**Hand-over after customer visit: short telephoto lens for screw-mount reflex cameras**

The customer sells 35 mm reflex outfits and wants a 100 mm f/2.8 portrait lens with manual focus. Many of his cameras cannot work a lens's iris, so the photographer must do it. He picks the working f-number beforehand, focuses at full aperture, then closes to the chosen value by feel with his eye at the finder.

**Fixed interfaces**
- Camera: M42 x 1 thread, 45.46 mm from mounting face to film, and at most 6 mm of lens behind that face.
- Filters: M49 x 0.75. Polarisers must not turn during focusing.

**Targets**
- Focal length and full aperture within 5% of nominal; stops down to f/22.
- Focus from infinity to 1.25 m or nearer, in less than one turn of the hand control.
- Infinity focus within 0.1 mm at the film.
- Focus stays put with the lens pointing straight up or down.
- A click at each full stop while choosing the f-number.
- The focus and aperture controls survive 3 N m against their end stops, at any focus setting. The chosen f-number must not slip under it.
- At most 62 mm across, to fit his pouches, and at most 350 g with a cover for the rear thread and glass.
- Street and camera-bag use: no opening into the works may appear as the lens extends.

**Volume and cost**

10,000 a year, at a works cost of no more than 85 euros.

**The maker**

A maker of precision instruments. It buys its glass finished. Its narrowest grooving tool is 0.5 mm, and it has one collimator bench, so each lens can have one quick infinity adjustment and no other optical fitting.

---

**What the hand and the film ask**

For a subject 1.25 m from the film, a 100 mm lens must move out about 9.6 mm. I take 11.3 mm, which reaches 100²/11.3 + 200 + 11.3 = 1,100 mm.

At f/2.8, with a 0.03 mm blur circle, the depth of focus is 2.8 x 0.03 = 0.08 mm each way. The focus drive may have only a fraction of that as play.

The 3 N m is the hard load. At 20 to 23 mm radius it means 130 to 150 N on any single stop.

**Where the iris goes**

The glass is five bought elements in four groups: a front meniscus, a cemented doublet, then two menisci at the rear. An iris ahead of the front glass would be easy to reach, but it must open to 100/2.8 = 36 mm. Its blade ring would be about 56 mm across, and a tube and a hand ring around that pass 62 mm. Behind the doublet the light has narrowed, so a 23 mm opening and a 35.9 mm control ring are enough.

Twelve spring steel blades, 0.05 mm thick, each pivot on one pin and are driven by another in a radial slot. Turning the control ring 83.6 degrees closes the opening from 23 to 2.9 mm, a ratio of eight, which is six stops.

**Focusing without turning the filter**

Screwing the whole lens in and out of one thread is cheapest, but it turns the polariser. A double helicoid needs two matched multi-start threads, which the cost aim does not favour. I use one thread and two keys: a sleeve turns in the barrel, and an inner helicoid slides on the keys, carrying the glass, iris and front rings.

The lead is 14 mm, so 290 degrees gives the 11.3 mm. A quarter-turn lens would need a 45 mm lead, and 0.08 mm of focus would then be 0.3 mm at the grip's rim; here it is 1 mm. Seven starts at 2 mm pitch keep the thread 0.8 mm deep. The sleeve is brass against an aluminium helicoid, lapped to about 0.02 mm of end play.

A wave spring holds the sleeve on its seat with an estimated 15 N. At a friction of 0.1 on two faces of 23 mm radius, that gives 15 x 0.1 x 23 x 2 = 69 N mm. The moving block weighs about 2 N, which can turn the sleeve with only 2 x 14/(2π) = 4.5 N mm.

**Choosing an f-number and trusting it**

A sprung ball at each mark would click. To hold 3 N m at 22.85 mm radius it would have to resist 131 N, and then the hand could not move it either. An exposed second ring could be knocked. I hide the preset ring and lock it.

Two pins of 23MnB4 bolt steel on the preset ring stand 1.5 mm deep in holes of the fixed front ring, one pair of holes for each of eight marks: the seven full stops and a half stop. The aperture ring closes until arcs in its web meet the pins' collars, at 66 N a pin.

To choose again, the user turns the ring to that stop and pushes it back 1.8 mm. This draws the pins out and lifts three 1.5 mm balls into vees of the preset ring, so both rings turn together. Released, a folded spring washer seats the pins again.

The pins alone would lock at eight marks without a click. So a bowed steel strip lies in a pocket of the tube, and its pressed pip bears on the aperture ring's bore with an estimated 2.5 N. Pushing the ring back brings a row of seven 1 mm holes over the pip, one for each full stop. On the pip's 45 degree flank, at a friction of 0.1, leaving a hole takes 2.5 x 1.1/0.9 = 3.1 N. At 20.5 mm radius the hand feels that as 63 N mm, over some 8 x 0.1 x 23 = 18 N mm of drag from the spring washer. When the ring is let go, the washer's 8 N lifts the pip out.

**Setting infinity in one adjustment**

The optical block slides straight into the helicoid, with a tongue in a notch, and sits on a 1.3 mm brass shim. A lock ring inside the helicoid draws it down, turned by a tube spanner through the mount. Only the lock ring turns, so the aperture index stays in line. The fitter reads the collimator and faces the shim from a thicker blank; there is 1 mm of range each way.

**Metal, weight and how each family is made**

Glass weighs 57 g and the brass sleeve about 50 g. Roughly 170 g is aluminium; in brass that alone would be over 500 g. So the sleeve and shim are brass, and nearly all other turned pieces are 6061-T6, anodised black.

- **Barrel, tube, cell and most rings** are turned, then milled or drilled. Fine threads that end at a shoulder need run-out grooves, and threaded rings need spanner slots or holes. The guide, control and preset rings are hard anodised because they rub.
- **Grip and aperture ring** have round-bottomed grooves, open at both ends, and lands skimmed bright after anodising.
- **Light baffle** has nine grooves 0.5 mm wide, the narrowest the shop cuts.
- **Blades** are blanked from strip, with headed brass pins riveted on. The pivot ring is stamped from 5052 sheet. All three springs are blanked from strip and bent, and the click spring's pip is pressed in.
- **Preset pins, drive screw and stop screw** are cold headed.
- **Rear cap** is moulded polypropylene. Three short thread lugs strip off the core at about 3% stretch, so the mould needs no unscrewing drive.

Bought: the glass, three balls, four M1.6 cap screws and six M2 cone-point set screws. The doublet is still listed as two elements to cement here; it must be ordered ready cemented, as centring it would be a second optical fitting.

**Order of assembly**

1. Rivet the blade pins. Lay the blades on the pivot ring, add the control ring, slide the iris into the tube and clamp it with the rear cell.
2. Load the rear glasses, their spacer and the baffle.
3. Fit the drive screw, click spring, middle sleeve and preset spring, then the aperture ring with its balls and preset ring.
4. Add the front ring. Push the aperture ring back to uncover the front ring's three set screws.
5. Load the doublet and front glass, each behind its ring.
6. Screw the guide ring to the barrel's floor. Join sleeve, helicoid and lock ring, and drop them over the keys. Add the focus spring, retainer and stop screw.
7. Cement the grip to the focus ring and fix the ring to the sleeve.
8. Slide in the block, set infinity and fit the cap.

**Check against the brief**

- **Mount and filter threads:** met; the mount reaches 5 mm behind the face, of 6 allowed.
- **Focal length and aperture:** to be tested; estimated at 100.1 mm and f/2.89.
- **Stops to f/22:** met, 23 to 2.9 mm.
- **Nearest focus:** met, 1.1 m in 290 degrees, against 1.25 m in under 360.
- **Filter does not turn:** met; the keys still engage 4 mm at full extension.
- **Infinity within 0.1 mm:** to be tested on every lens. Scatter in glass and seats means the shim must be faced.
- **Focus stays put:** to be tested; the sum above gives a wide margin.
- **Clicks:** met; while the ring is held back, the pip drops into a hole at each of the seven full stops, and takes 63 N mm to leave it. The half stop locks but has no click.
- **3 N m:** to be tested. The aperture ring's load bends the guide keys: at full extension, 78 N at 15.8 mm on a 1.5 x 5.9 mm section gives 140 MPa, against about 276 MPa yield. The round drive screw meets the flat side of the aperture ring's slot on a short line, which may dent; so may the brass sleeve where the stop screw strikes it. Both contact pressures must be worked out before release; where one passes yield, the screw needs a shoe shaped to the face it meets, flat for the slot and round for the end of the sleeve's arc. Nor is it shown that the f-number cannot slip: the bending of the preset pins' 1.25 mm tips at 66 N has to be calculated, and their hardening specified.
- **Diameter:** met, 55 mm over the grip, of 62 allowed.
- **Mass:** met, 295 g with the cap, against 350 g.
- **No opening when extended:** met; the middle sleeve still lies 2.9 mm inside the focus ring, or 1.9 mm with the thickest shim. There are no seals, only overlaps and grease, so fine dust is to be tested.
- **Cost:** not costed. The single helicoid, blanked blades, headed pins and stripped cap serve it, but the 85 euros stay open until glass prices and machining times are added up.

Weak spots:
- The filter rim is 0.65 mm thick at its thread run-out. A knock may bend it, so the front ring may have to be thicker there; that is still to be settled.
- The sleeve's stop arc breaks through the journal's rim.
- The rear cell centres on its thread. How far that play can decentre the rear glasses, and what it costs in sharpness, is yet to be calculated.
- The guide ring turns much of its stock into chips.
- The focus ring's three set screws all stand within 170 degrees, so they can pull it 0.025 mm off centre within its fit.

design.py (build123d, millimetres) builds the pieces and their assembly, and ends with product, the parts list, where each made piece names the folder of its shop programs. Its other words: bodies: what moves as one, the first standing still; joins: how the copies of a body hold; joints: a tree, each at 0 in the pose drawn; after: joints that move first; holds_by: the pair that keeps a setting, or hand, or load; loose: taken away before the rest moves; stops: copies that meet at the end of a range; loops: pins that close a linkage; couples: gears, screws, belts and cables; followers: pushed along until they touch; order: each copy with the way it comes from, and how far; show: about six seconds of the product at work; along: threaded on before the wire is fixed; pushed: stays until it is moved on; bends: pressed aside as the other moves; yearly: how many are made in a year; spec: the ratings, loads, sizes and flows of such a product; turn: leaves its place by turning; aside: pushed off its place meanwhile. Part 1 of 2:

FILE: design.py
"""Round pieces are drawn on the optical axis z, with z = 0 at the mount's shoulder, both indexes on +x and the lens at infinity.
Their outlines are lists of corners: (diameter, z) or (diameter, z, chamfer)."""
from math import acos, asin, atan2, cos, degrees, radians, sin, sqrt, tan

from build123d import *


PLAY = 0.05  # running fits, off the shaft
EDGE, SMALL_EDGE = 0.3, 0.15
FINE, RELIEF = 0.5, 0.9  # pitch of the inner threads and their run-out
SPANNER_W, SPANNER_DEPTH = 1.5, 0.8  # slots in the threaded rings
SET_SCREW_L, POINT_D, SEAT_DEPTH = 4, 0.5, 0.8  # ISO 4027 M2 set screws: each 90 degree point is run home in a seat of the same cone
WAVE_BEND = 3  # radius at the wave springs' crests

# Rear barrel: M42 x 1 camera mount, shoulder 45.46 from the film
MOUNT_D, MOUNT_PITCH, MOUNT_END, MOUNT_NOSE = 42, 1, -5, 1
MOUNT_RELIEF_D, MOUNT_RELIEF = 40.4, 1.6
BARREL_D, THROAT_D = 51, 31
TRAP_D, TRAP_FROM, TRAP_TO = 32, -3.5, -1.9
STOP_AT, STOP_R, STOP_BORE, STOP_SEAT, STOP_HEAD_D, STOP_HEAD_H = 60.5, 22.8, 3.4, 2.4, 3.2, 1.8
SCREW_D, SCREW_SINK, SCREW_SLOT, STOP_SHANK = 2, 2.4, (0.5, 0.8), 6  # the two slotted M2 screws
FOCUS_INDEX_Z = 13.3  # in line with the aperture index, and timed to the mount's thread
FLOOR_Z, CAVITY_D, BARREL_END = 2, 41, 18.5

# Focus drive: Tr 42 x 14 (P2) left hand, lapped to 0.02 of end play
JOURNAL_D, JOURNAL_FROM, JOURNAL_TO, RETAINER_D = 48, 7, 14.5, 49
SLEEVE_D, SLEEVE_END = 45, 26
HELIX_D, HELIX_BORE, HELIX_DEPTH, HELIX_TIP, HELIX_ANGLE = 42, 40.6, 0.8, 0.77, 30
LEAD, STARTS, FOCUS_TURN = 14, 7, 290
STROKE = LEAD * FOCUS_TURN / 360
HELICOID_FROM, HELICOID_TO, HOLLOW_D, HOLLOW_TO = 7, 22.5, 34, 16.5
ARC_R, ARC_W, ARC_DEPTH = 22.9, 2.5, 1.8
GUIDE_BORE, GUIDE_TO, KEY_BORE, KEY_D, KEY_W, KEY_END = 32, 4.5, 37.2, 40.2, 6, 22.3
KEY_SCREW_R, KEY_SCREW_ANGLE, KEY_HOLE, KEY_TAP, KEY_DRILL = 18.4, 35, 1.8, 3.6, 4.6
KEY_ANGLES, KEYWAY_R = (90, 270), 18.1
FOCUS_SPRING = {"bore": 45.2, "d": 46.8, "t": 0.5, "waves": 4, "fitted": 1.3, "free": 2, "gap": 1}  # holds the sleeve on its seat with 15 N

# The optical block slides into the helicoid, keyed by a tongue, and is drawn onto its shim by the lock ring
SHIM_D, SHIM_T, SHIM_RANGE = 37.6, 1.3, 1  # faced up to so much thicker or thinner, as the collimator asks, to set infinity
SPIGOT_D, LOCK_THREAD, LOCK_THREAD_FROM, LOCK_THREAD_TO = 31.5, 31, 12, 17.8  # where the rear cell's wall is thick
LOCK_D, LOCK_BORE, LOCK_FROM, LOCK_FLOOR = 33.4, 28.5, 5.2, 6.7
TONGUE_AT, TONGUE_BORE, TONGUE_FROM, NOTCH_FROM, NOTCH_CUTTER = 180, 38.3, 20.2, 17.5, 3

# Focus ring and its grip
SKIRT_D, SKIRT_FROM, COLLAR_D, COLLAR_END = 53, 14.5, 52.5, 38
HUB_FROM, HUB_TO, FOCUS_SCREW_Z, FOCUS_SCREWS = 18.8, 22.5, 20.5, (160, 245, 330)  # behind the grip, where a key reaches them
GRIP_D, GRIP_FROM, GRIP_TO, GRIP_FLUTES = 55, 22, 32.5, 45
GRIP_CUTTER, GRIP_DEPTH = 2.5, 0.3  # round-bottomed flutes, plunged in one set-up

# Front rings
MIDDLE_D, MIDDLE_FROM, MIDDLE_END = 50, 23.8, 44.2
APERTURE_D, APERTURE_FROM, APERTURE_TO = 53, 44, 50
FLUTE_CUTTER, FLUTE_DEPTH, FLUTE_FIRST, FLUTE_PITCH = 1.5, 0.35, 10, 9  # round-bottomed flutes
FLUTES = 29  # the plain sector ends after f/22
TICK_D, TICK_Z, DOT_DEPTH = 0.8, 47.5, 0.25
FRONT_D, FRONT_END, INDEX_D, INDEX_Z = 50.5, 56, 1.6, 51.5
FILTER_D, FILTER_PITCH, FILTER_FLOOR = 49, 0.75, 51.8  # M49 x 0.75 filter thread
FRONT_SCREW_Z, FRONT_SCREWS = 49.3, (36, 156, 276)  # uncovered when the aperture ring is pushed back

# Optical tube
TUBE_D, TUBE_FROM, TUBE_END, TAIL_D = 41, 24.5, 51.1, 40.2
MIDDLE_THREAD, MIDDLE_THREAD_FROM, TUBE_SHOULDER, MIDDLE_BORE = 45, 27.5, 31.3, 48.4
DRIVE_Z, DRIVE_D, DRIVE_END, DRIVE_SHANK = 34.5, 3, 21.4, 2.8
WINDOW_W, WINDOW_REACH = 3.2, 15
NAME_THREAD, NAME_D, NAME_FLANGE, NAME_END, NAME_HOLE_R = 38.5, 47.5, 52, 52.8, 22

# Preset: two pins of the preset ring pass through arcs in the aperture ring's web and lock in holes of the front ring.
# At its stop the aperture ring can be pushed back: that draws the pins out, and three balls couple both rings
PUSH, INNER_SKIRT_D, WEB_FROM, WEB_TO, PRESET_FROM = 1.8, 43, 46.1, 47.5, 41.6
PRESET_ANGLES, PRESET_R, PRESET_D, PRESET_ARC_W = (0, 180), 22.85, 2.2, 2.5
SHANK_D, SHANK_L, SHANK_HOLE, TIP_D, TIP_L, TIP_HOLE = 1.5, 3, 1.45, 1.25, 1.5, 1.4
BALL_D, BALL_Z, BALL_ANGLES, BALL_HOLE, BALL_SHIFT, BALL_GROOVE_TOOL = 1.5, 42.9, (30, 150, 270), 1.6, 0.48, 3
HOLLOW_W, HOLLOW_CUTTER = 3, 1.5  # right-angled vees: they fit the balls closely, and their flanks cam them out
PRESET_SPRING = {"bore": 43.7, "d": 47.7, "t": 0.5, "waves": 2, "fitted": 4.4, "free": 5.6}  # a folded washer: 2.4 N, and 8 N when pushed

# Clicks: a bowed strip in a pocket of the tube. Its pip finds a hole of the aperture ring at each full stop, but only when that is pushed back
CLICK_AT, CLICK_Z, CLICK_SEAT_R, CLICK_HOLE = 90, 38.5, 18.7, 1
CLICK_CUTTER, CLICK_L, CLICK_T, PIP_H, PIP_TIP = 2, 12, 0.2, 0.4, 0.5

# Iris
BLADES, BLADE_T, BLADE_W, BLADE_SPAN, BLADE_LEAN, BLADE_LIFT = 12, 0.05, 5.5, 135, 1.3, 0.07
IRIS_OPEN, IRIS_BORE = 23, 36
PIN_D, PIN_L, PIN_NECK, PIN_HEAD, PIN_HEAD_H, PIN_HOLE = 1.5, 1.3, 1, 1.3, 0.05, 1.6
SLOT_FROM, SLOT_TO = 10, 14.8
PIVOT_D, PIVOT_FROM, PIVOT_TO = 37, 28.9, 30.4
TAB_R, TAB_GROOVE = 18.25, 2.5  # the pivot ring's tab stands in a groove of the tube, which sets the iris to its scale
CONTROL_FROM, CONTROL_WEB, CONTROL_TO, CONTROL_BORE, CONTROL_SLOT = 31.2, 33.3, 36.5, 30.2, 1.5
CONTROL_D = IRIS_BORE - 2 * PLAY  # with room for its hard coat
CONTROL_MOUTH = 24  # its bore widens toward the front, clear of the light at full aperture
RIM_BORE, RIM_FROM = 34.4, PIVOT_TO + PLAY  # the rim runs on the pivot ring and keeps the blades free

# Glass: (vertex z, radius) of each face, front to rear; 100 mm, f/2.8
FACES = [(53.3, 35.2), (48, 117), (47.8, 22.4), (41, 40.7), (39, 16.7), (23.6, -27.8), (19.6, -39.8), (12.9, -254), (10.4, -65.1)]
FRONT_GLASS_D, DOUBLET_D, FLINT_D, REAR_GLASS_D, BEVEL = 37.8, 34, 29.5, 26, 0.2
NAME_BORE, DOUBLET_THREAD, DOUBLET_BORE, DOUBLET_RING_END, LIP_D = 36.2, 35, 32.4, 44, 30
CELL_THREAD, CELL_FROM, CELL_NOSE, CELL_LIP_D, SPACER_BORE = 38, 8, 27.5, 22, 24  # plain noses start the cell's fine threads straight

# Light baffle
BAFFLE_D, BAFFLE_FROM, BAFFLE_MOUTH, BAFFLE_BORE = 28, 3, 25.6, 24.2
BAFFLE_GROOVES, BAFFLE_PITCH, BAFFLE_W, BAFFLE_DEPTH = 9, 0.75, 0.5, 0.3  # as fine as the narrowest grooving tool cuts

# Rear cap
CAP_D, CAP_H, CAP_WALL, CAP_DRAFT = 46, 12.5, 1.8, 1.2
CAP_FLUTES, CAP_FLUTE_D, CAP_FLUTE_DEPTH, CAP_BAND = 72, 1.2, 0.35, 1.8
LUGS, LUG_SPAN, LUG_BELOW, LUG_CREST = 3, 60, 3.6, 41.1  # pieces of one M42 x 1 turn

LEAN, REST_Y, REST_Z = 59, -10.05, 24.66
GRIP_AT, INDEX_AT = -79.1, -139.5


def face_z(face, d):
    """Height of a glass face at diameter d."""
    z, radius = FACES[face]
    return z - radius * (1 - sqrt(1 - (d / 2 / radius) ** 2))


def apart(r1, r2, distance):
    """Angle between two points at radii r1 and r2 that lie a distance apart."""
    return degrees(acos((r1**2 + r2**2 - distance**2) / (2 * r1 * r2)))


def polar(r, angle):
    return r * cos(radians(angle)), r * sin(radians(angle))


PIN_R = (IRIS_OPEN + BLADE_W) / 2
CHORD = 2 * PIN_R * sin(radians(BLADE_SPAN / 2))


def iris_turn(stops):
    """How far the aperture ring turns to close the iris by so many stops."""
    swing = 2 * asin(IRIS_OPEN / 2 * (1 - 2 ** (-stops / 2)) / (2 * PIN_R))
    way = radians(90 - BLADE_SPAN / 2) - swing
    return 180 - degrees(atan2(CHORD * sin(way), CHORD * cos(way) - PIN_R)) - BLADE_SPAN


TICKS = [iris_turn(stops) for stops in (0, 0.5, 1, 2, 3, 4, 5, 6)]  # f/2.8, a half stop, and f/4 to f/22: each has its holes
IRIS_TURN = TICKS[-1]
CLICKS = TICKS[:1] + TICKS[2:]  # the full stops
FRONT_SEAT, DOUBLET_SEAT, REAR_SEAT = face_z(1, DOUBLET_THREAD), face_z(3, FLINT_D), face_z(5, CELL_LIP_D)
NAME_FROM, DOUBLET_RING_FROM, BAFFLE_TO = face_z(0, NAME_BORE), face_z(2, DOUBLET_BORE), face_z(8, BAFFLE_BORE)
SPACER_FROM, SPACER_TO = face_z(7, SPACER_BORE), face_z(6, SPACER_BORE)
NAME_FLOOR, DOUBLET_FLOOR, BAFFLE_FLOOR = NAME_FROM - 0.6, DOUBLET_RING_FROM - 0.8, BAFFLE_TO + 0.3
CELL_SHOULDER, CELL_FLOOR = HELICOID_TO + SHIM_T, PIVOT_FROM + 0.3
FOCUS_SPRING_FROM, PRESET_SPRING_FROM = JOURNAL_TO - PLAY, PRESET_FROM - PRESET_SPRING["fitted"]
FOCUS_SEAT_R, FRONT_SEAT_R = [(d - PLAY) / 2 - SEAT_DEPTH for d in (SLEEVE_D, TUBE_D)]
BALL_R = (TUBE_D + BALL_D) / 2  # coupled; at rest the balls can sink into a groove of the tube
BALL_GROOVE_R, BALL_FLUTE_R = BALL_R - BALL_SHIFT - BALL_D / 2 - PLAY, BALL_R + BALL_D / 2 + PLAY

# The ends of the milled arcs and of the window are the stops: (from, to) of each cutter's centre
ARC_LAG = apart(STOP_R, ARC_R, (ARC_W - SCREW_D) / 2)
ARC = (STOP_AT - FOCUS_TURN + ARC_LAG, STOP_AT - ARC_LAG)
PRESET_ARCS = [(angle + apart(PRESET_R, PRESET_R, (PRESET_ARC_W - PRESET_D) / 2), angle + IRIS_TURN + 1) for angle in PRESET_ANGLES]
WINDOW_END, WINDOW_SIDES = (WINDOW_W - DRIVE_D + PLAY) / 2, [(180, 1), (180 + IRIS_TURN, -1)]


def relief(d, shoulder):
    """The corners of a fine thread's run-out groove."""
    return [(d, shoulder - RELIEF), (d - 0.8, shoulder - RELIEF), (d - 0.8, shoulder)]


def undercut(d, floor, width=RELIEF):
    """The corners of a nut's run-out groove, down to its floor."""
    return [(d, floor + width), (d + 0.2, floor + width), (d + 0.2, floor)]


BARREL = [
    (THROAT_D, MOUNT_END, EDGE), (MOUNT_D, MOUNT_END, MOUNT_NOSE), (MOUNT_D, -MOUNT_RELIEF), (MOUNT_RELIEF_D, -MOUNT_RELIEF),
    (MOUNT_RELIEF_D, 0), (BARREL_D, 0, EDGE), (BARREL_D, BARREL_END, SMALL_EDGE), (RETAINER_D, BARREL_END), *undercut(RETAINER_D, JOURNAL_TO),
    (JOURNAL_D, JOURNAL_TO), (JOURNAL_D, JOURNAL_FROM), (CAVITY_D, JOURNAL_FROM), (CAVITY_D, FLOOR_Z), (THROAT_D, FLOOR_Z, SMALL_EDGE),
    (THROAT_D, TRAP_TO), (TRAP_D, TRAP_TO), (TRAP_D, TRAP_FROM), (THROAT_D, TRAP_FROM)]
SLEEVE = [
    (HELIX_BORE, JOURNAL_FROM, EDGE), (JOURNAL_D - PLAY, JOURNAL_FROM, EDGE), (JOURNAL_D - PLAY, FOCUS_SPRING_FROM),
    (SLEEVE_D - PLAY, FOCUS_SPRING_FROM), (SLEEVE_D - PLAY, SLEEVE_END, EDGE), (HELIX_BORE, SLEEVE_END, EDGE)]
RECESS_D, RECESS_TO = FOCUS_SPRING["d"] + 0.2, FOCUS_SPRING_FROM + FOCUS_SPRING["fitted"]
RETAINER = [
    (SLEEVE_D + 0.3, RECESS_TO), (RECESS_D, RECESS_TO), (RECESS_D, JOURNAL_TO), (RETAINER_D, JOURNAL_TO, EDGE),
    (RETAINER_D, BARREL_END, EDGE), (SLEEVE_D + 0.3, BARREL_END)]
HELICOID = [
    (HOLLOW_D, HELICOID_FROM, EDGE), (HELIX_D, HELICOID_FROM, HELIX_DEPTH), (HELIX_D, HELICOID_TO, HELIX_DEPTH),
    (SPIGOT_D, HELICOID_TO, EDGE), (SPIGOT_D, HOLLOW_TO), (HOLLOW_D, HOLLOW_TO)]
LOCK_RING = [
    (LOCK_BORE, LOCK_FROM, SMALL_EDGE), (LOCK_D, LOCK_FROM, EDGE), (LOCK_D, HOLLOW_TO, SMALL_EDGE), (LOCK_THREAD, HOLLOW_TO),
    *undercut(LOCK_THREAD, LOCK_FLOOR, LOCK_THREAD_FROM - LOCK_FLOOR), (LOCK_BORE, LOCK_FLOOR)]
SHIM = [(SPIGOT_D + 0.5, HELICOID_TO), (SHIM_D, HELICOID_TO), (SHIM_D, CELL_SHOULDER), (SPIGOT_D + 0.5, CELL_SHOULDER)]
GUIDE_RING = [
    (GUIDE_BORE, FLOOR_Z, SMALL_EDGE), (CAVITY_D - 2 * PLAY, FLOOR_Z, EDGE), (CAVITY_D - 2 * PLAY, GUIDE_TO), (KEY_D, GUIDE_TO),
    (KEY_D, KEY_END, EDGE), (KEY_BORE, KEY_END, EDGE), (KEY_BORE, GUIDE_TO), (GUIDE_BORE, GUIDE_TO)]
FOCUS_RING = [
    (BARREL_D + 0.3, SKIRT_FROM), (SKIRT_D, SKIRT_FROM, EDGE), (SKIRT_D, GRIP_FROM), (COLLAR_D - PLAY, GRIP_FROM),
    (COLLAR_D - PLAY, COLLAR_END, EDGE), (MIDDLE_D + 0.4, COLLAR_END), (MIDDLE_D + 0.4, HUB_TO), (SLEEVE_D, HUB_TO, SMALL_EDGE),
    (SLEEVE_D, HUB_FROM, EDGE), (BARREL_D + 0.3, HUB_FROM)]
GRIP = [(COLLAR_D, GRIP_FROM, SMALL_EDGE), (GRIP_D, GRIP_FROM, SMALL_EDGE), (GRIP_D, GRIP_TO, SMALL_EDGE), (COLLAR_D, GRIP_TO)]
MIDDLE = [
    (MIDDLE_THREAD + 1, MIDDLE_FROM, EDGE), (MIDDLE_D, MIDDLE_FROM, EDGE), (MIDDLE_D, MIDDLE_END, SMALL_EDGE), (MIDDLE_BORE, MIDDLE_END, SMALL_EDGE),
    (MIDDLE_BORE, PRESET_SPRING_FROM), (INNER_SKIRT_D + 0.6, PRESET_SPRING_FROM), (INNER_SKIRT_D + 0.6, TUBE_SHOULDER),
    *undercut(MIDDLE_THREAD, TUBE_SHOULDER, -RELIEF)[::-1], (MIDDLE_THREAD, MIDDLE_THREAD_FROM), (MIDDLE_THREAD + 1, MIDDLE_THREAD_FROM)]
LIP_BORE = MIDDLE_D + 0.4
APERTURE_RING = [
    (TUBE_D, TUBE_SHOULDER + PUSH, SMALL_EDGE), (INNER_SKIRT_D, TUBE_SHOULDER + PUSH, EDGE), (INNER_SKIRT_D, WEB_FROM), (LIP_BORE, WEB_FROM),
    (LIP_BORE, APERTURE_FROM), (APERTURE_D, APERTURE_FROM, SMALL_EDGE), (APERTURE_D, APERTURE_TO, SMALL_EDGE), (FRONT_D + 0.2, APERTURE_TO),
    (FRONT_D + 0.2, WEB_TO), (TUBE_D, WEB_TO, SMALL_EDGE)]
PRESET_RING = [
    (INNER_SKIRT_D + 2 * PLAY, PRESET_FROM, SMALL_EDGE), (MIDDLE_BORE - 0.2, PRESET_FROM, SMALL_EDGE), (MIDDLE_BORE - 0.2, WEB_FROM, SMALL_EDGE),
    (INNER_SKIRT_D + 2 * PLAY, WEB_FROM, SMALL_EDGE)]
PRESET_PIN = [
    (0, -SHANK_L), (SHANK_D, -SHANK_L, SMALL_EDGE), (SHANK_D, 0), (PRESET_D, 0), (PRESET_D, WEB_TO - WEB_FROM - 0.1),
    (TIP_D, WEB_TO - WEB_FROM - 0.1), (TIP_D, WEB_TO - WEB_FROM + TIP_L, EDGE), (0, WEB_TO - WEB_FROM + TIP_L)]
FRONT_RING = [
    (TUBE_D, WEB_TO, SMALL_EDGE), (FRONT_D, WEB_TO, EDGE), (FRONT_D, FRONT_END, EDGE), (FILTER_D, FRONT_END), *undercut(FILTER_D, FILTER_FLOOR, 1.3),
    (NAME_THREAD + 0.5, FILTER_FLOOR), (NAME_THREAD + 0.5, TUBE_END), (TUBE_D, TUBE_END)]
TUBE = [
    (TONGUE_BORE, TONGUE_FROM), (TAIL_D, TONGUE_FROM, EDGE), (TAIL_D, MIDDLE_THREAD_FROM), (MIDDLE_THREAD, MIDDLE_THREAD_FROM, EDGE),
    (MIDDLE_THREAD, TUBE_SHOULDER, EDGE), (TUBE_D - PLAY, TUBE_SHOULDER), (TUBE_D - PLAY, TUBE_END, EDGE), (NAME_THREAD, TUBE_END),
    *undercut(NAME_THREAD, NAME_FLOOR), (FRONT_GLASS_D, NAME_FLOOR, SMALL_EDGE), (FRONT_GLASS_D, FRONT_SEAT), (DOUBLET_THREAD, FRONT_SEAT),
    *undercut(DOUBLET_THREAD, DOUBLET_FLOOR), (DOUBLET_D, DOUBLET_FLOOR, EDGE), (DOUBLET_D, DOUBLET_SEAT), (LIP_D, DOUBLET_SEAT),
    (LIP_D, CONTROL_TO + PLAY), (IRIS_BORE, CONTROL_TO + PLAY), (IRIS_BORE, PIVOT_TO), (PIVOT_D, PIVOT_TO), (PIVOT_D, CELL_FLOOR),
    *undercut(CELL_THREAD, CELL_FLOOR, -RELIEF)[::-1], (CELL_THREAD, TUBE_FROM), (TONGUE_BORE, TUBE_FROM - SMALL_EDGE)]
CELL = [
    (BAFFLE_D, CELL_FROM), (LOCK_THREAD - 0.8, CELL_FROM, SMALL_EDGE), (LOCK_THREAD - 0.8, LOCK_THREAD_FROM), (LOCK_THREAD, LOCK_THREAD_FROM + 0.4),
    *relief(LOCK_THREAD, LOCK_THREAD_TO), (SPIGOT_D - PLAY, LOCK_THREAD_TO, EDGE), (SPIGOT_D - PLAY, CELL_SHOULDER), (CELL_THREAD, CELL_SHOULDER, EDGE),
    (CELL_THREAD, CELL_NOSE), (CELL_THREAD - 0.8, CELL_NOSE), (CELL_THREAD - 0.8, PIVOT_FROM, EDGE), (CELL_LIP_D, PIVOT_FROM, 1),
    (CELL_LIP_D, REAR_SEAT), (REAR_GLASS_D, REAR_SEAT), (REAR_GLASS_D, BAFFLE_FLOOR, SMALL_EDGE), *undercut(BAFFLE_D, BAFFLE_FLOOR, -RELIEF)[::-1]]
CONTROL_RING = [
    (IRIS_OPEN, CONTROL_FROM), (RIM_BORE, CONTROL_FROM), (RIM_BORE, RIM_FROM), (CONTROL_D, RIM_FROM, SMALL_EDGE), (CONTROL_D, CONTROL_TO, EDGE),
    (CONTROL_BORE, CONTROL_TO, SMALL_EDGE), (CONTROL_BORE, CONTROL_WEB), (CONTROL_MOUTH, CONTROL_WEB, EDGE)]

NAME_RING = [
    (NAME_BORE, NAME_FROM), (NAME_THREAD, NAME_FROM, EDGE), *relief(NAME_THREAD, NAME_FLANGE),
    (NAME_D, NAME_FLANGE), (NAME_D, NAME_END, SMALL_EDGE), (NAME_BORE, NAME_END, 0.5)]
DOUBLET_RING = [
    (DOUBLET_BORE, DOUBLET_RING_FROM), (DOUBLET_THREAD, DOUBLET_RING_FROM, EDGE), (DOUBLET_THREAD, DOUBLET_RING_END, EDGE),
    (DOUBLET_BORE + 1, DOUBLET_RING_END)]
SPACER = [
    (SPACER_BORE, SPACER_FROM), (REAR_GLASS_D - PLAY, SPACER_FROM, SMALL_EDGE), (REAR_GLASS_D - PLAY, SPACER_TO, SMALL_EDGE), (SPACER_BORE, SPACER_TO)]

BAFFLE = [
    (BAFFLE_MOUTH, BAFFLE_FROM), (BAFFLE_D - 0.6, BAFFLE_FROM, SMALL_EDGE), (BAFFLE_D - 0.6, CELL_FROM), (BAFFLE_D, CELL_FROM + EDGE),
    (BAFFLE_D, BAFFLE_TO, EDGE), (BAFFLE_BORE, BAFFLE_TO)]
BAFFLE_ROOTS = [(BAFFLE_MOUTH + 2 * BAFFLE_DEPTH - (BAFFLE_MOUTH - BAFFLE_BORE) * rise / (BAFFLE_TO - BAFFLE_FROM), BAFFLE_FROM + rise)
                for rise in [SPANNER_DEPTH + BAFFLE_PITCH * (k + 0.4) for k in range(BAFFLE_GROOVES)]]


def half_section(corners):
    """The sketch that a round piece is revolved from."""
    with BuildSketch(Plane.XZ) as sketch:
        with BuildLine():
            Polyline([(d / 2, z) for d, z, *_ in corners], close=True)
        make_face()
        for d, z, size in [corner for corner in corners if len(corner) == 3]:
            chamfer(sketch.vertices().sort_by_distance((d / 2, z))[0], size)
    return sketch.sketch


def radial(angle, r, z):
    """A place on a ring, with its z pointing outward."""
    return Rot(0, 0, angle) * Pos(r, 0, z) * Rot(0, 90, 0)


def arc_slot(r, ends, width, z):
    """What a cutter sweeps on an arc about the axis."""
    with BuildSketch(Plane.XY.offset(z)) as sketch:
        SlotArc(CenterArc((0, 0), r, ends[0], ends[1] - ends[0], mode=Mode.PRIVATE), width)
    return sketch.sketch


def helix_grooves(root_d, mouth_d, z_from, z_to, offset):
    """The turns of the helicoid's groove that cross a piece."""
    spread = HELIX_TIP / 2 + abs(mouth_d - root_d) / 2 * tan(radians(HELIX_ANGLE / 2))
    groove = half_section([(root_d, -HELIX_TIP / 2), (mouth_d, -spread), (mouth_d, spread), (root_d, HELIX_TIP / 2)])
    turn = Solid.sweep(groove.face(), Edge.make_helix(LEAD, LEAD, root_d / 2, lefthand=True), is_frenet=True)
    pitch = LEAD // STARTS
    return [Pos(0, 0, k * pitch + offset) * turn for k in range(int(z_from - LEAD) // pitch - 1, int(z_to) // pitch + 2)]


def make_threaded_ring(corners, slots_at):
    with BuildPart() as ring:
        revolve(half_section(corners), Axis.Z)
        with Locations((0, 0, slots_at)):
            Box(BARREL_D, SPANNER_W, 2 * SPANNER_DEPTH, mode=Mode.SUBTRACT)
    return ring.part


def make_plain_ring(corners):
    with BuildPart() as ring:
        revolve(half_section(corners), Axis.Z)
    return ring.part


def wave_line(d, t, waves, height):
    """The middle of a wave spring's strip from rim to rim, (x, z): it is folded at each crest."""
    return [(-d / 2 * cos(radians(180 * k / waves)), t / 2 if k % 2 else height - t / 2) for k in range(waves + 1)]


def make_wave_spring(bore, d, t, waves, fitted, free, gap=0):
    """As it sits; loose, it stands at its free height."""
    with BuildPart() as spring:
        with BuildSketch(Plane.XZ):
            with BuildLine():
                FilletPolyline(wave_line(d, t, waves, fitted), radius=WAVE_BEND + t / 2)
            trace(line_width=t)
        extrude(amount=d, both=True)
        with BuildSketch():
            Circle(d / 2)
            Circle(bore / 2, mode=Mode.SUBTRACT)
            if gap:
                Rectangle(d, gap, align=(Align.MIN, Align.CENTER), mode=Mode.SUBTRACT)
        extrude(amount=free, both=True, mode=Mode.INTERSECT)
    return spring.part


def make_focus_spring():
    return make_wave_spring(**FOCUS_SPRING)


def make_preset_spring():
    return make_wave_spring(**PRESET_SPRING)


CLICK_W = CLICK_CUTTER - 2 * PLAY
CLICK_PLACE = radial(CLICK_AT, CLICK_SEAT_R, CLICK_Z) * Rot(0, 0, 90)


def make_click_spring():
    """As the aperture ring's bore presses it, with 2.5 N; loose, its pip stands 0.35 higher."""
    crown = (TUBE_D - PLAY) / 2 - CLICK_SEAT_R - PIP_H

    def cone(base, top):
        return half_section([(0, base), (PIP_TIP + 2 * (top - base), base), (PIP_TIP, top), (0, top)])

    with BuildPart() as spring:
        with BuildSketch(Plane.XZ):
            with BuildLine():
                ThreePointArc((-CLICK_L / 2, CLICK_T / 2), (0, crown - CLICK_T / 2), (CLICK_L / 2, CLICK_T / 2))
            trace(line_width=CLICK_T)
        extrude(amount=CLICK_CUTTER, both=True)
        with BuildSketch():
            SlotCenterToCenter(CLICK_L - CLICK_W, CLICK_W)
        extrude(amount=CLICK_L, both=True, mode=Mode.INTERSECT)
        revolve(cone(crown - CLICK_T / 2, crown + PIP_H), Axis.Z)
        revolve(cone(crown - 2 * CLICK_T, crown + PIP_H - CLICK_T), Axis.Z, mode=Mode.SUBTRACT)
    return spring.part


KEY_SCREWS = [polar(KEY_SCREW_R, key + side * KEY_SCREW_ANGLE) for key in KEY_ANGLES for side in (-1, 1)]
STOP_PLACE = Rot(0, 0, STOP_AT) * Pos(STOP_R, 0, STOP_SEAT) * Rot(180, 0, 0)


def make_rear_barrel():
    with BuildPart() as barrel:
        revolve(half_section(BARREL), Axis.Z)
        with Locations(Pos(*polar(STOP_R, STOP_AT), 0) * Rot(180, 0, 0)):
            Hole(STOP_BORE / 2, STOP_SEAT)
        with Locations(STOP_PLACE):
            CounterSinkHole(SCREW_D / 2, SCREW_SINK / 2, JOURNAL_FROM - STOP_SEAT, 90)
        with Locations(radial(0, BARREL_D / 2, FOCUS_INDEX_Z)):
            Hole(INDEX_D / 2, DOT_DEPTH)
        with Locations([(x, y, FLOOR_Z) for x, y in KEY_SCREWS]):
            Hole(1.6 / 2, KEY_TAP)
            Hole(1.25 / 2, KEY_DRILL)
    return barrel.part


def make_drive_sleeve():
    with BuildPart() as sleeve:
        revolve(half_section(SLEEVE), Axis.Z)
        extrude(arc_slot(ARC_R, ARC, ARC_W, JOURNAL_FROM), ARC_DEPTH, dir=(0, 0, 1), mode=Mode.SUBTRACT)
        for turn in helix_grooves(HELIX_BORE + 2 * HELIX_DEPTH, HELIX_BORE - 0.2, JOURNAL_FROM, SLEEVE_END, LEAD / STARTS / 2):
            add(turn, mode=Mode.SUBTRACT)
        with Locations([radial(angle, FOCUS_SEAT_R + SCREW_D / 2, FOCUS_SCREW_Z) for angle in FOCUS_SCREWS]):
            CounterSinkHole(POINT_D / 2, SCREW_D / 2, SCREW_D / 2, 90)
    return sleeve.part


def make_sleeve_retainer():
    return make_threaded_ring(RETAINER, BARREL_END)


def make_inner_helicoid():
    with BuildPart() as helicoid:
        revolve(half_section(HELICOID), Axis.Z)
        for turn in helix_grooves(HELIX_D - 2 * HELIX_DEPTH, HELIX_D + 0.2, HELICOID_FROM, HELICOID_TO, 0):
            add(turn, mode=Mode.SUBTRACT)
        with Locations([radial(angle, KEYWAY_R, (HELICOID_FROM + HELICOID_TO) / 2) for angle in KEY_ANGLES]):
            Box(HELICOID_TO, KEY_W, KEY_W, align=(Align.CENTER, Align.CENTER, Align.MIN), mode=Mode.SUBTRACT)
        with BuildSketch(Plane(radial(TONGUE_AT, KEYWAY_R, HELICOID_TO))):
            RectangleRounded(2 * (HELICOID_TO - NOTCH_FROM), KEY_W, NOTCH_CUTTER / 2)
        extrude(amount=KEY_W, mode=Mode.SUBTRACT)
    return helicoid.part


def make_lock_ring():
    """It lies captive in the helicoid, and a tube spanner reaches its slots through the mount's throat."""
    return make_threaded_ring(LOCK_RING, LOCK_FROM)


KEY_TONGUE = KEY_W - 2 * PLAY


def make_guide_ring():
    """A flange with two keys, which are what is left of a turned wall."""
    with BuildPart() as ring:
        revolve(half_section(GUIDE_RING), Axis.Z)
        with BuildSketch(Plane.XY.offset(GUIDE_TO)):
            Circle(CAVITY_D / 2)
            Rectangle(KEY_TONGUE, CAVITY_D, mode=Mode.SUBTRACT)
        extrude(amount=KEY_END - GUIDE_TO, mode=Mode.SUBTRACT)
        with Locations([(x, y, GUIDE_TO) for x, y in KEY_SCREWS]):
            Hole(KEY_HOLE / 2)
    return ring.part


def make_focus_ring():
    with BuildPart() as ring:
        revolve(half_section(FOCUS_RING), Axis.Z)
        with Locations([radial(angle, SKIRT_D / 2, FOCUS_SCREW_Z) for angle in FOCUS_SCREWS]):
            Hole(SCREW_D / 2, 5)
    return ring.part


GRIP_PATH = GRIP_D / 2 - GRIP_DEPTH + GRIP_CUTTER / 2
FLUTE_PATH = APERTURE_D / 2 - FLUTE_DEPTH + FLUTE_CUTTER / 2


def make_focus_grip():
    with BuildPart() as grip:
        revolve(half_section(GRIP), Axis.Z)
        with BuildSketch(Plane.XY.offset(GRIP_FROM)):
            with PolarLocations(GRIP_PATH, GRIP_FLUTES):
                Circle(GRIP_CUTTER / 2)
        extrude(amount=GRIP_TO - GRIP_FROM, mode=Mode.SUBTRACT)
    return grip.part


def make_middle_sleeve():
    return make_plain_ring(MIDDLE)


DRIVE_SLOT_END = DRIVE_Z + DRIVE_D / 2 + PUSH + 0.3


def make_aperture_ring():
    with BuildPart() as ring:
        revolve(half_section(APERTURE_RING), Axis.Z)
        with BuildSketch(Plane.XY.offset(APERTURE_FROM)):
            with PolarLocations(FLUTE_PATH, FLUTES, FLUTE_FIRST, FLUTES * FLUTE_PITCH):
                Circle(FLUTE_CUTTER / 2)
        extrude(amount=APERTURE_TO - APERTURE_FROM, mode=Mode.SUBTRACT)
        for ends in PRESET_ARCS:
            extrude(arc_slot(PRESET_R, ends, PRESET_ARC_W, WEB_FROM), WEB_TO - WEB_FROM, dir=(0, 0, 1), mode=Mode.SUBTRACT)
        with Locations((-TUBE_D / 2, 0, DRIVE_SLOT_END)):
            Box(2 * DRIVE_D, DRIVE_D, 3 * DRIVE_D, align=(Align.CENTER, Align.CENTER, Align.MAX), mode=Mode.SUBTRACT)
        with Locations([radial(angle, INNER_SKIRT_D / 2, BALL_Z) for angle in BALL_ANGLES]):
            Hole(BALL_HOLE / 2, 2)
        with Locations([radial(CLICK_AT - angle, INNER_SKIRT_D / 2, CLICK_Z + PUSH) for angle in CLICKS]):
            Hole(CLICK_HOLE / 2, 2)
        with Locations([radial(-angle, APERTURE_D / 2, TICK_Z) for angle in TICKS]):
            Hole(TICK_D / 2, DOT_DEPTH)
    return ring.part


BALL_FLUTE_PATH = BALL_FLUTE_R - HOLLOW_CUTTER / 2


def make_preset_ring():
    with BuildPart() as ring:
        revolve(half_section(PRESET_RING), Axis.Z)
        with BuildSketch(Plane.XY.offset(PRESET_FROM)):
            with PolarLocations(BALL_FLUTE_PATH - (HOLLOW_W - HOLLOW_CUTTER) / sqrt(2), len(BALL_ANGLES), BALL_ANGLES[0]):
                RectangleRounded(HOLLOW_W, HOLLOW_W, HOLLOW_CUTTER / 2, rotation=45)
        extrude(amount=WEB_FROM - PRESET_FROM, mode=Mode.SUBTRACT)
        with Locations([(*polar(PRESET_R, angle), WEB_FROM) for angle in PRESET_ANGLES]):
            Hole(SHANK_HOLE / 2)
    return ring.part


def make_preset_pin():
    """A knurled shank, a collar that stops the aperture ring, and a tip that locks."""
    return make_plain_ring(PRESET_PIN)


TIP_ANGLES = [pin + tick for pin in PRESET_ANGLES for tick in TICKS]


def make_front_ring():
    with BuildPart() as ring:
        revolve(half_section(FRONT_RING), Axis.Z)
        with Locations([Pos(*polar(PRESET_R, angle), WEB_TO) * Rot(180, 0, 0) for angle in TIP_ANGLES]):
            Hole(TIP_HOLE / 2, PUSH)
        with Locations([radial(angle, FRONT_D / 2, FRONT_SCREW_Z) for angle in FRONT_SCREWS]):
            Hole(SCREW_D / 2, 5.5)
        with Locations(radial(0, FRONT_D / 2, INDEX_Z)):
            Hole(INDEX_D / 2, DOT_DEPTH)
    return ring.part


def make_optical_tube():
    with BuildPart() as tube:
        revolve(half_section(TUBE), Axis.Z)
        with Locations((0, 0, BALL_Z)):
            Torus(BALL_GROOVE_R + BALL_GROOVE_TOOL / 2, BALL_GROOVE_TOOL / 2, mode=Mode.SUBTRACT)
        with BuildSketch(Plane(CLICK_PLACE)):
            SlotCenterToCenter(CLICK_L - CLICK_W, CLICK_CUTTER)
        extrude(amount=TUBE_D, mode=Mode.SUBTRACT)
        with BuildSketch(Plane.XY.offset(TONGUE_FROM)):
            Circle(TUBE_D / 2)
            Rectangle(TUBE_D, KEY_TONGUE, rotation=TONGUE_AT, align=(Align.MIN, Align.CENTER), mode=Mode.SUBTRACT)
        extrude(amount=TUBE_FROM - TONGUE_FROM, mode=Mode.SUBTRACT)
        with Locations(Pos(TAB_R, 0, TUBE_FROM) * Rot(180, 0, 0)):
            Hole(TAB_GROOVE / 2, PIVOT_TO - TUBE_FROM)
        for angle, side in WINDOW_SIDES:
            with BuildSketch(Plane(radial(angle, 0, DRIVE_Z))):
                SlotCenterPoint((0, side * (WINDOW_END + WINDOW_REACH) / 2), (0, side * WINDOW_END), WINDOW_W)
            extrude(amount=TUBE_D, mode=Mode.SUBTRACT)
        with Locations([radial(angle, FRONT_SEAT_R + SCREW_D / 2, FRONT_SCREW_Z) for angle in FRONT_SCREWS]):
            CounterSinkHole(POINT_D / 2, SCREW_D / 2, SCREW_D / 2, 90)
    return tube.part

def make_rear_cell():
    return make_threaded_ring(CELL, CELL_FROM)


DRIVE_SEAT = CONTROL_D / 2
SLOT_ANGLES = [360 / BLADES * k + BLADE_SPAN for k in range(BLADES)]


def make_control_ring():
    with BuildPart() as ring:
        revolve(half_section(CONTROL_RING), Axis.Z)
        with BuildSketch(Plane.XY.offset(CONTROL_FROM)):
            with PolarLocations((SLOT_FROM + SLOT_TO) / 2, BLADES, SLOT_ANGLES[0]):
                SlotCenterToCenter(SLOT_TO - SLOT_FROM, PIN_HOLE)
        extrude(amount=CONTROL_SLOT, mode=Mode.SUBTRACT)
        with Locations(radial(180, DRIVE_SEAT, DRIVE_Z)):
            CounterSinkHole(SCREW_D / 2, SCREW_SINK / 2, 4, 90)
    return ring.part

def make_pivot_ring():
    with BuildPart() as ring:
        with BuildSketch(Plane.XY.offset(PIVOT_FROM)):
            Circle(PIVOT_D / 2 - PLAY)
            with Locations((TAB_R, 0)):
                Circle(TAB_GROOVE / 2 - PLAY)
            Circle(IRIS_OPEN / 2, mode=Mode.SUBTRACT)
            with PolarLocations(PIN_R, BLADES):
                Circle(PIN_HOLE / 2, mode=Mode.SUBTRACT)
        extrude(amount=PIVOT_TO - PIVOT_FROM)
    return ring.part


def make_iris_blade():
    """A crescent from the pivot pin at the origin to the driven pin on +x."""
    with BuildPart() as blade:
        with BuildSketch():
            SlotArc(RadiusArc((0, 0), (CHORD, 0), -PIN_R, mode=Mode.PRIVATE), BLADE_W)
            with Locations((0, 0), (CHORD, 0)):
                Circle(PIN_NECK / 2, mode=Mode.SUBTRACT)
        extrude(amount=BLADE_T)
    return blade.part


def make_blade_pin(head_d=PIN_HEAD):
    """As riveted; with head_d = PIN_NECK it is the blank."""
    with BuildPart() as pin:
        Cylinder(PIN_D / 2, PIN_L, align=(Align.CENTER, Align.CENTER, Align.MAX))
        Cylinder(PIN_NECK / 2, BLADE_T, align=(Align.CENTER, Align.CENTER, Align.MIN))
        with BuildSketch(Plane.XY.offset(BLADE_T)):
            Circle(head_d / 2)
        extrude(amount=PIN_HEAD_H * (PIN_HEAD / head_d) ** 2)
    return pin.part


DRIVE_SCREW = (DRIVE_SHANK, DRIVE_D - PLAY, DRIVE_END - DRIVE_SEAT)
STOP_SCREW = (STOP_SHANK, STOP_HEAD_D, STOP_HEAD_H)


def make_slotted_screw(shank, head_d, head_h):
    with BuildPart() as screw:
        revolve(half_section([(0, -shank), (SCREW_D, -shank, 0.2), (SCREW_D, 0), (head_d, 0), (head_d, head_h, 0.2), (0, head_h)]), Axis.Z)
        with Locations((0, 0, head_h)):
            Box(2 * head_d, SCREW_SLOT[0], 2 * SCREW_SLOT[1], mode=Mode.SUBTRACT)
    return screw.part


def make_drive_screw():
    return make_slotted_screw(*DRIVE_SCREW)


def make_stop_screw():
    return make_slotted_screw(*STOP_SCREW)


def make_name_ring():
    with BuildPart() as ring:
        revolve(half_section(NAME_RING), Axis.Z)
        with Locations((0, 0, NAME_END)):
            with PolarLocations(NAME_HOLE_R, 2):
                Hole(SPANNER_W / 2)
    return ring.part


def make_doublet_ring():
    return make_threaded_ring(DOUBLET_RING, DOUBLET_RING_END)


def make_spacer():
    return make_plain_ring(SPACER)


def make_light_baffle():
    with BuildPart() as baffle:
        add(make_threaded_ring(BAFFLE, BAFFLE_FROM))
        for d, z in BAFFLE_ROOTS:
            with BuildSketch(Plane.XY.offset(z)):
                Circle(d / 2)
            extrude(amount=BAFFLE_W, mode=Mode.SUBTRACT)
    return baffle.part


def make_infinity_shim():
    return make_plain_ring(SHIM)


CAP_BORE = CAP_D - 2 * CAP_WALL
CAP_TAPER = tan(radians(CAP_DRAFT))


def make_rear_cap():
    base_d, flute_h = CAP_D - 2 * CAP_H * CAP_TAPER, CAP_H - CAP_BAND
    ridge = half_section([(LUG_CREST, -0.08), (CAP_BORE + 0.1, -0.45), (CAP_BORE + 0.1, 0.45), (LUG_CREST, 0.08)])
    lug = Solid.sweep(ridge.face(), Edge.make_helix(MOUNT_PITCH, MOUNT_PITCH * LUG_SPAN / 360, LUG_CREST / 2), is_frenet=True)
    with BuildPart() as cap:
        revolve(half_section([(0, 0), (base_d, 0, 0.4), (CAP_D, CAP_H), (CAP_BORE, CAP_H), (CAP_BORE - 0.3, CAP_WALL), (0, CAP_WALL)]), Axis.Z)
        fillet(cap.edges().filter_by(GeomType.CIRCLE).filter_by_position(Axis.Z, 1, CAP_H / 2), CAP_WALL / 2)
        with PolarLocations(base_d / 2 - CAP_FLUTE_DEPTH + CAP_FLUTE_D / 2, CAP_FLUTES):
            with Locations(Rot(0, CAP_DRAFT, 0) * Pos(0, 0, flute_h)):
                Cylinder(CAP_FLUTE_D / 2, CAP_H, align=(Align.CENTER, Align.CENTER, Align.MAX), mode=Mode.SUBTRACT)
        with Locations([Pos(0, 0, CAP_H - LUG_BELOW + MOUNT_PITCH * k / LUGS) * Rot(0, 0, 360 * k / LUGS) for k in range(LUGS)]):
            add(lug)
    return cap.part


def make_glass(front, front_d, rim, rear, rear_d):
    """An element: two polished faces of those diameters, and the corners of its ground rim between them."""
    def face(k, d):
        return [(r / 2, face_z(k, r)) for r in (0, d / 2, d)]

    with BuildPart() as glass:
        with BuildSketch(Plane.XZ):
            with BuildLine():
                ThreePointArc(face(front, front_d))
                Polyline(face(front, front_d)[-1], *[(d / 2, z) for d, z in rim], face(rear, rear_d)[-1])
                ThreePointArc(face(rear, rear_d))
                Line((0, FACES[rear][0]), (0, FACES[front][0]))
            make_face()
        revolve(axis=Axis.Z)
    return glass.part


def make_elements():
    d1, d2, d4, flint_face = FRONT_GLASS_D - PLAY, DOUBLET_D - PLAY, REAR_GLASS_D - PLAY, 24.6
    return [
        make_glass(0, d1, [(d1, FRONT_SEAT + BEVEL), (d1 - 2 * BEVEL, FRONT_SEAT)], 1, DOUBLET_THREAD),
        make_glass(2, d2, [(d2, DOUBLET_SEAT + BEVEL), (d2 - 2 * BEVEL, DOUBLET_SEAT)], 3, FLINT_D),
        make_glass(3, FLINT_D, [(FLINT_D, CONTROL_TO + 0.5), (REAR_GLASS_D, face_z(4, flint_face))], 4, flint_face),
        make_glass(5, CELL_LIP_D, [(d4 - 2 * BEVEL, REAR_SEAT), (d4, REAR_SEAT - BEVEL)], 6, d4),
        make_glass(7, SPACER_BORE, [(d4, SPACER_FROM)], 8, d4)]


def make_key_screw():
    with BuildPart() as screw:
        revolve(half_section([(0, -5), (1.6, -5, 0.2), (1.6, 0), (3, 0), (3, 1.6, SMALL_EDGE), (0, 1.6)]), Axis.Z)
        with BuildSketch(Plane.XY.offset(1.6)):
            RegularPolygon(1.5 / 2, 6, major_radius=False)
        extrude(amount=-0.8, mode=Mode.SUBTRACT)
    return screw.part


def make_set_screw():
    with BuildPart() as screw:
        revolve(half_section([(0, -SET_SCREW_L), (SCREW_D, -SET_SCREW_L, (SCREW_D - POINT_D) / 2), (SCREW_D, 0), (0, 0)]), Axis.Z)
        with BuildSketch():
            RegularPolygon(0.9 / 2, 6, major_radius=False)
        extrude(amount=-1.5, mode=Mode.SUBTRACT)
    return screw.part


POSE = Pos(0, REST_Y, REST_Z) * Rot(-LEAN, 0, 0)
LENS = POSE * Rot(0, 0, INDEX_AT)
BALL_PLACES = [LENS * radial(angle, BALL_R, BALL_Z) for angle in BALL_ANGLES]
SET_SCREW_PLACES = [
    *[LENS * radial(angle, FOCUS_SEAT_R + POINT_D / 2 + SET_SCREW_L, FOCUS_SCREW_Z) for angle in FOCUS_SCREWS],
    *[LENS * radial(angle, FRONT_SEAT_R + POINT_D / 2 + SET_SCREW_L, FRONT_SCREW_Z) for angle in FRONT_SCREWS]]
# The springy blades bend over each other like shingles; each is drawn flat, rising from the pivot ring to the control ring
BLADE_PLACES = [LENS * Rot(0, 0, 360 / BLADES * k) * Pos(PIN_R, 0, PIVOT_TO + BLADE_LIFT) * Rot(0, 0, 90 + BLADE_SPAN / 2) * Rot(0, -BLADE_LEAN, 0)
                for k in range(BLADES)]
PIN_PLACES = [Location(), Pos(CHORD, 0, BLADE_T) * Rot(180, 0, 0)]

if __name__ == "__main__":
    elements, blade, pin = make_elements(), make_iris_blade(), make_blade_pin()
    key_screw, set_screw, preset_pin, ball = make_key_screw(), make_set_screw(), make_preset_pin(), Sphere(BALL_D / 2)
    assembly = Compound(children=[
        LENS * make_rear_barrel(),  # Rear barrel-1
        Location() * make_rear_cap(),  # Rear cap-1
        LENS * make_guide_ring(),  # Guide ring-1
        *[LENS * Pos(x, y, GUIDE_TO) * key_screw for x, y in KEY_SCREWS],  # Key screw
        LENS * STOP_PLACE * make_stop_screw(),  # Stop screw-1
        LENS * make_drive_sleeve(),  # Drive sleeve-1
        LENS * Pos(0, 0, FOCUS_SPRING_FROM) * make_focus_spring(),  # Focus spring-1
        LENS * make_sleeve_retainer(),  # Sleeve retainer-1
        LENS * make_inner_helicoid(),  # Inner helicoid-1
        LENS * make_lock_ring(),  # Lock ring-1
        LENS * make_focus_ring(),  # Focus ring-1
        *[place * set_screw for place in SET_SCREW_PLACES],  # Set screw
        POSE * Rot(0, 0, GRIP_AT) * make_focus_grip(),  # Focus grip-1
        LENS * make_infinity_shim(),  # Infinity shim-1
        LENS * make_optical_tube(),  # Optical tube-1
        LENS * make_control_ring(),  # Control ring-1
        *[place * blade for place in BLADE_PLACES],  # Iris blade
        *[place * end * pin for place in BLADE_PLACES for end in PIN_PLACES],  # Blade pin
        LENS * make_pivot_ring(),  # Pivot ring-1
        LENS * make_rear_cell(),  # Rear cell-1
        LENS * elements[0],  # Front element-1
        LENS * elements[1],  # Doublet crown-1
        LENS * elements[2],  # Doublet flint-1
        LENS * elements[3],  # Rear meniscus-1
        LENS * elements[4],  # Rear element-1
        LENS * make_spacer(),  # Spacer-1
        LENS * Rot(0, 0, 150) * make_light_baffle(),  # Light baffle-1
        LENS * make_doublet_ring(),  # Doublet ring-1
        LENS * make_name_ring(),  # Name ring-1
        LENS * Pos(0, 0, PRESET_SPRING_FROM) * make_preset_spring(),  # Preset spring-1
        LENS * CLICK_PLACE * make_click_spring(),  # Click spring-1
        *[place * ball for place in BALL_PLACES],  # Ball
        LENS * make_front_ring(),  # Front ring-1
        LENS * make_preset_ring(),  # Preset ring-1
        *[LENS * Pos(*polar(PRESET_R, angle), WEB_FROM) * preset_pin for angle in PRESET_ANGLES],  # Preset pin
        LENS * make_aperture_ring(),  # Aperture ring-1
        LENS * radial(180, DRIVE_SEAT, DRIVE_Z) * make_drive_screw(),  # Drive screw-1
        LENS * make_middle_sleeve(),  # Middle sleeve-1
    ])


def point(place):
    return list(place.position)


def way(place, direction):
    return list((place * Pos(*direction)).position - place.position)


def thread(male, d, z_from, z_to, pitch=FINE):
    return {"male": male, "d": d, "pitch": pitch, "from": [0, 0, z_from], "to": [0, 0, z_to]}


def made(name, material="aluminium 6061-T6", finish="black anodised", **more):
    return {name: {"folder": name.lower().replace(" ", "_"), "material": material, "finish": finish, **more}}


def glass(name, kind, grams):
    return {name: {"bought": f"coated lens element, {kind}", "material": "glass", "finish": "clear", "grams": grams}}


def copies(name, count):
    return [f"{name}-{k + 1}" for k in range(count)]


def put(*names, side, travel=60, **more):
    return {"put": list(names), "from": side, "travel": travel, **more}


AXIS, BACK, ORIGIN = way(LENS, (0, 0, 1)), way(LENS, (0, 0, -1)), point(LENS)
DRIVE_SIDE = way(LENS, (-1, 0, 0))
ZEBRA = {"finish": "aluminium", "inside": "black anodised"}  # the lands are skimmed bright after anodising
SCREW_STEPS = [put(name, side=way(place, (0, 0, 1))) for name, place in zip(copies("Set screw", 6), SET_SCREW_PLACES)]
SHOWN = iris_turn(4)  # f/11
PRESET_SET = ["Preset ring-1", *copies("Preset pin", 2)]
PUSHED_BACK = {name: way(LENS, (0, 0, -PUSH)) for name in ["Aperture ring-1", *PRESET_SET, *copies("Ball", 3)]}
BLADE_SETS = {f"blade {k + 1}": [f"Iris blade-{k + 1}", f"Blade pin-{2 * k + 1}", f"Blade pin-{2 * k + 2}"] for k in range(BLADES)}

product = {
    "name": "100 mm f/2.8 preset camera lens, M42 mount",
    "yearly": 10000,
    "pieces": {
        **made("Rear barrel", threads=[thread(True, MOUNT_D, MOUNT_END, -MOUNT_RELIEF, MOUNT_PITCH), thread(False, RETAINER_D, JOURNAL_TO, BARREL_END)]),
        **made("Rear cap", "PP", "black plastic"),
        **made("Guide ring", finish="black hard anodised"),
        **made("Drive sleeve", "brass C360", "brass"),
        **made("Sleeve retainer", threads=[thread(True, RETAINER_D, JOURNAL_TO, BARREL_END)]),
        **made("Focus spring", "spring steel", "blackened steel", flexible=True),
        **made("Inner helicoid"),
        **made("Lock ring", threads=[thread(False, LOCK_THREAD, LOCK_THREAD_FROM, HOLLOW_TO)]),
        **made("Focus ring"),
        **made("Focus grip", **ZEBRA),
        **made("Infinity shim", "brass C360", "brass"),
        **made("Optical tube", threads=[
            thread(False, CELL_THREAD, TUBE_FROM, CELL_FLOOR), thread(True, MIDDLE_THREAD, MIDDLE_THREAD_FROM, TUBE_SHOULDER),
            thread(False, DOUBLET_THREAD, DOUBLET_FLOOR, FRONT_SEAT), thread(False, NAME_THREAD, NAME_FLOOR, TUBE_END)]),
        **made("Control ring", finish="black hard anodised"),
        **made("Iris blade", "spring steel", "blackened steel", flexible=True),
        **made("Blade pin", "brass C260", "brass", set=True),
        **made("Pivot ring", "aluminium 5052-H32"),
        **made("Rear cell", threads=[
            thread(True, LOCK_THREAD, LOCK_THREAD_FROM, LOCK_THREAD_TO - RELIEF), thread(True, CELL_THREAD, CELL_SHOULDER, CELL_NOSE),
            thread(False, BAFFLE_D, CELL_FROM, BAFFLE_FLOOR)]),
        **made("Spacer"),
        **made("Light baffle", threads=[thread(True, BAFFLE_D, CELL_FROM, BAFFLE_TO)]),
        **made("Doublet ring", threads=[thread(True, DOUBLET_THREAD, DOUBLET_RING_FROM, DOUBLET_RING_END)]),
        **made("Name ring", threads=[thread(True, NAME_THREAD, NAME_FROM, NAME_FLANGE - RELIEF)]),
        **made("Preset spring", "spring steel", "blackened steel", flexible=True),
        **made("Click spring", "spring steel", "blackened steel", flexible=True),
        **made("Preset ring", finish="black hard anodised"),
        **made("Preset pin", "bolt steel 23MnB4", "blackened steel"),
        **made("Front ring", threads=[thread(False, FILTER_D, FILTER_FLOOR, FRONT_END, FILTER_PITCH)]),
        **made("Aperture ring", **ZEBRA),
        **made("Drive screw", "cold-heading steel C10C", "blackened steel", threads=[thread(True, SCREW_D, -DRIVE_SHANK, 0, 0.4)]),
        **made("Stop screw", "bolt steel 23MnB4", "blackened steel", threads=[thread(True, SCREW_D, -STOP_SHANK, 0, 0.4)]),
        **made("Middle sleeve", threads=[thread(False, MIDDLE_THREAD, MIDDLE_THREAD_FROM, TUBE_SHOULDER)]),
        **glass("Front element", "positive meniscus 37.8 mm, n 1.620 / 60", 15),
        **glass("Doublet crown", "positive meniscus 34 mm, n 1.620 / 60", 18),
        **glass("Doublet flint", "negative meniscus 29.5 mm, n 1.728 / 28", 12),
        **glass("Rear meniscus", "negative meniscus 26 mm, n 1.548 / 46", 7),
        **glass("Rear element", "positive meniscus 26 mm, n 1.717 / 30", 5),
        "Key screw": {"bought": "ISO4762 M1.6x5", "finish": "blackened steel"},
        "Set screw": {"bought": "ISO4027 M2x4 cone point set screw", "material": "steel", "finish": "blackened steel", "grams": 0.07,
                      "threads": [thread(True, SCREW_D, (SCREW_D - POINT_D) / 2 - SET_SCREW_L, 0, 0.4)]},

        "Ball": {"bought": "BALL 1.5"},
    },
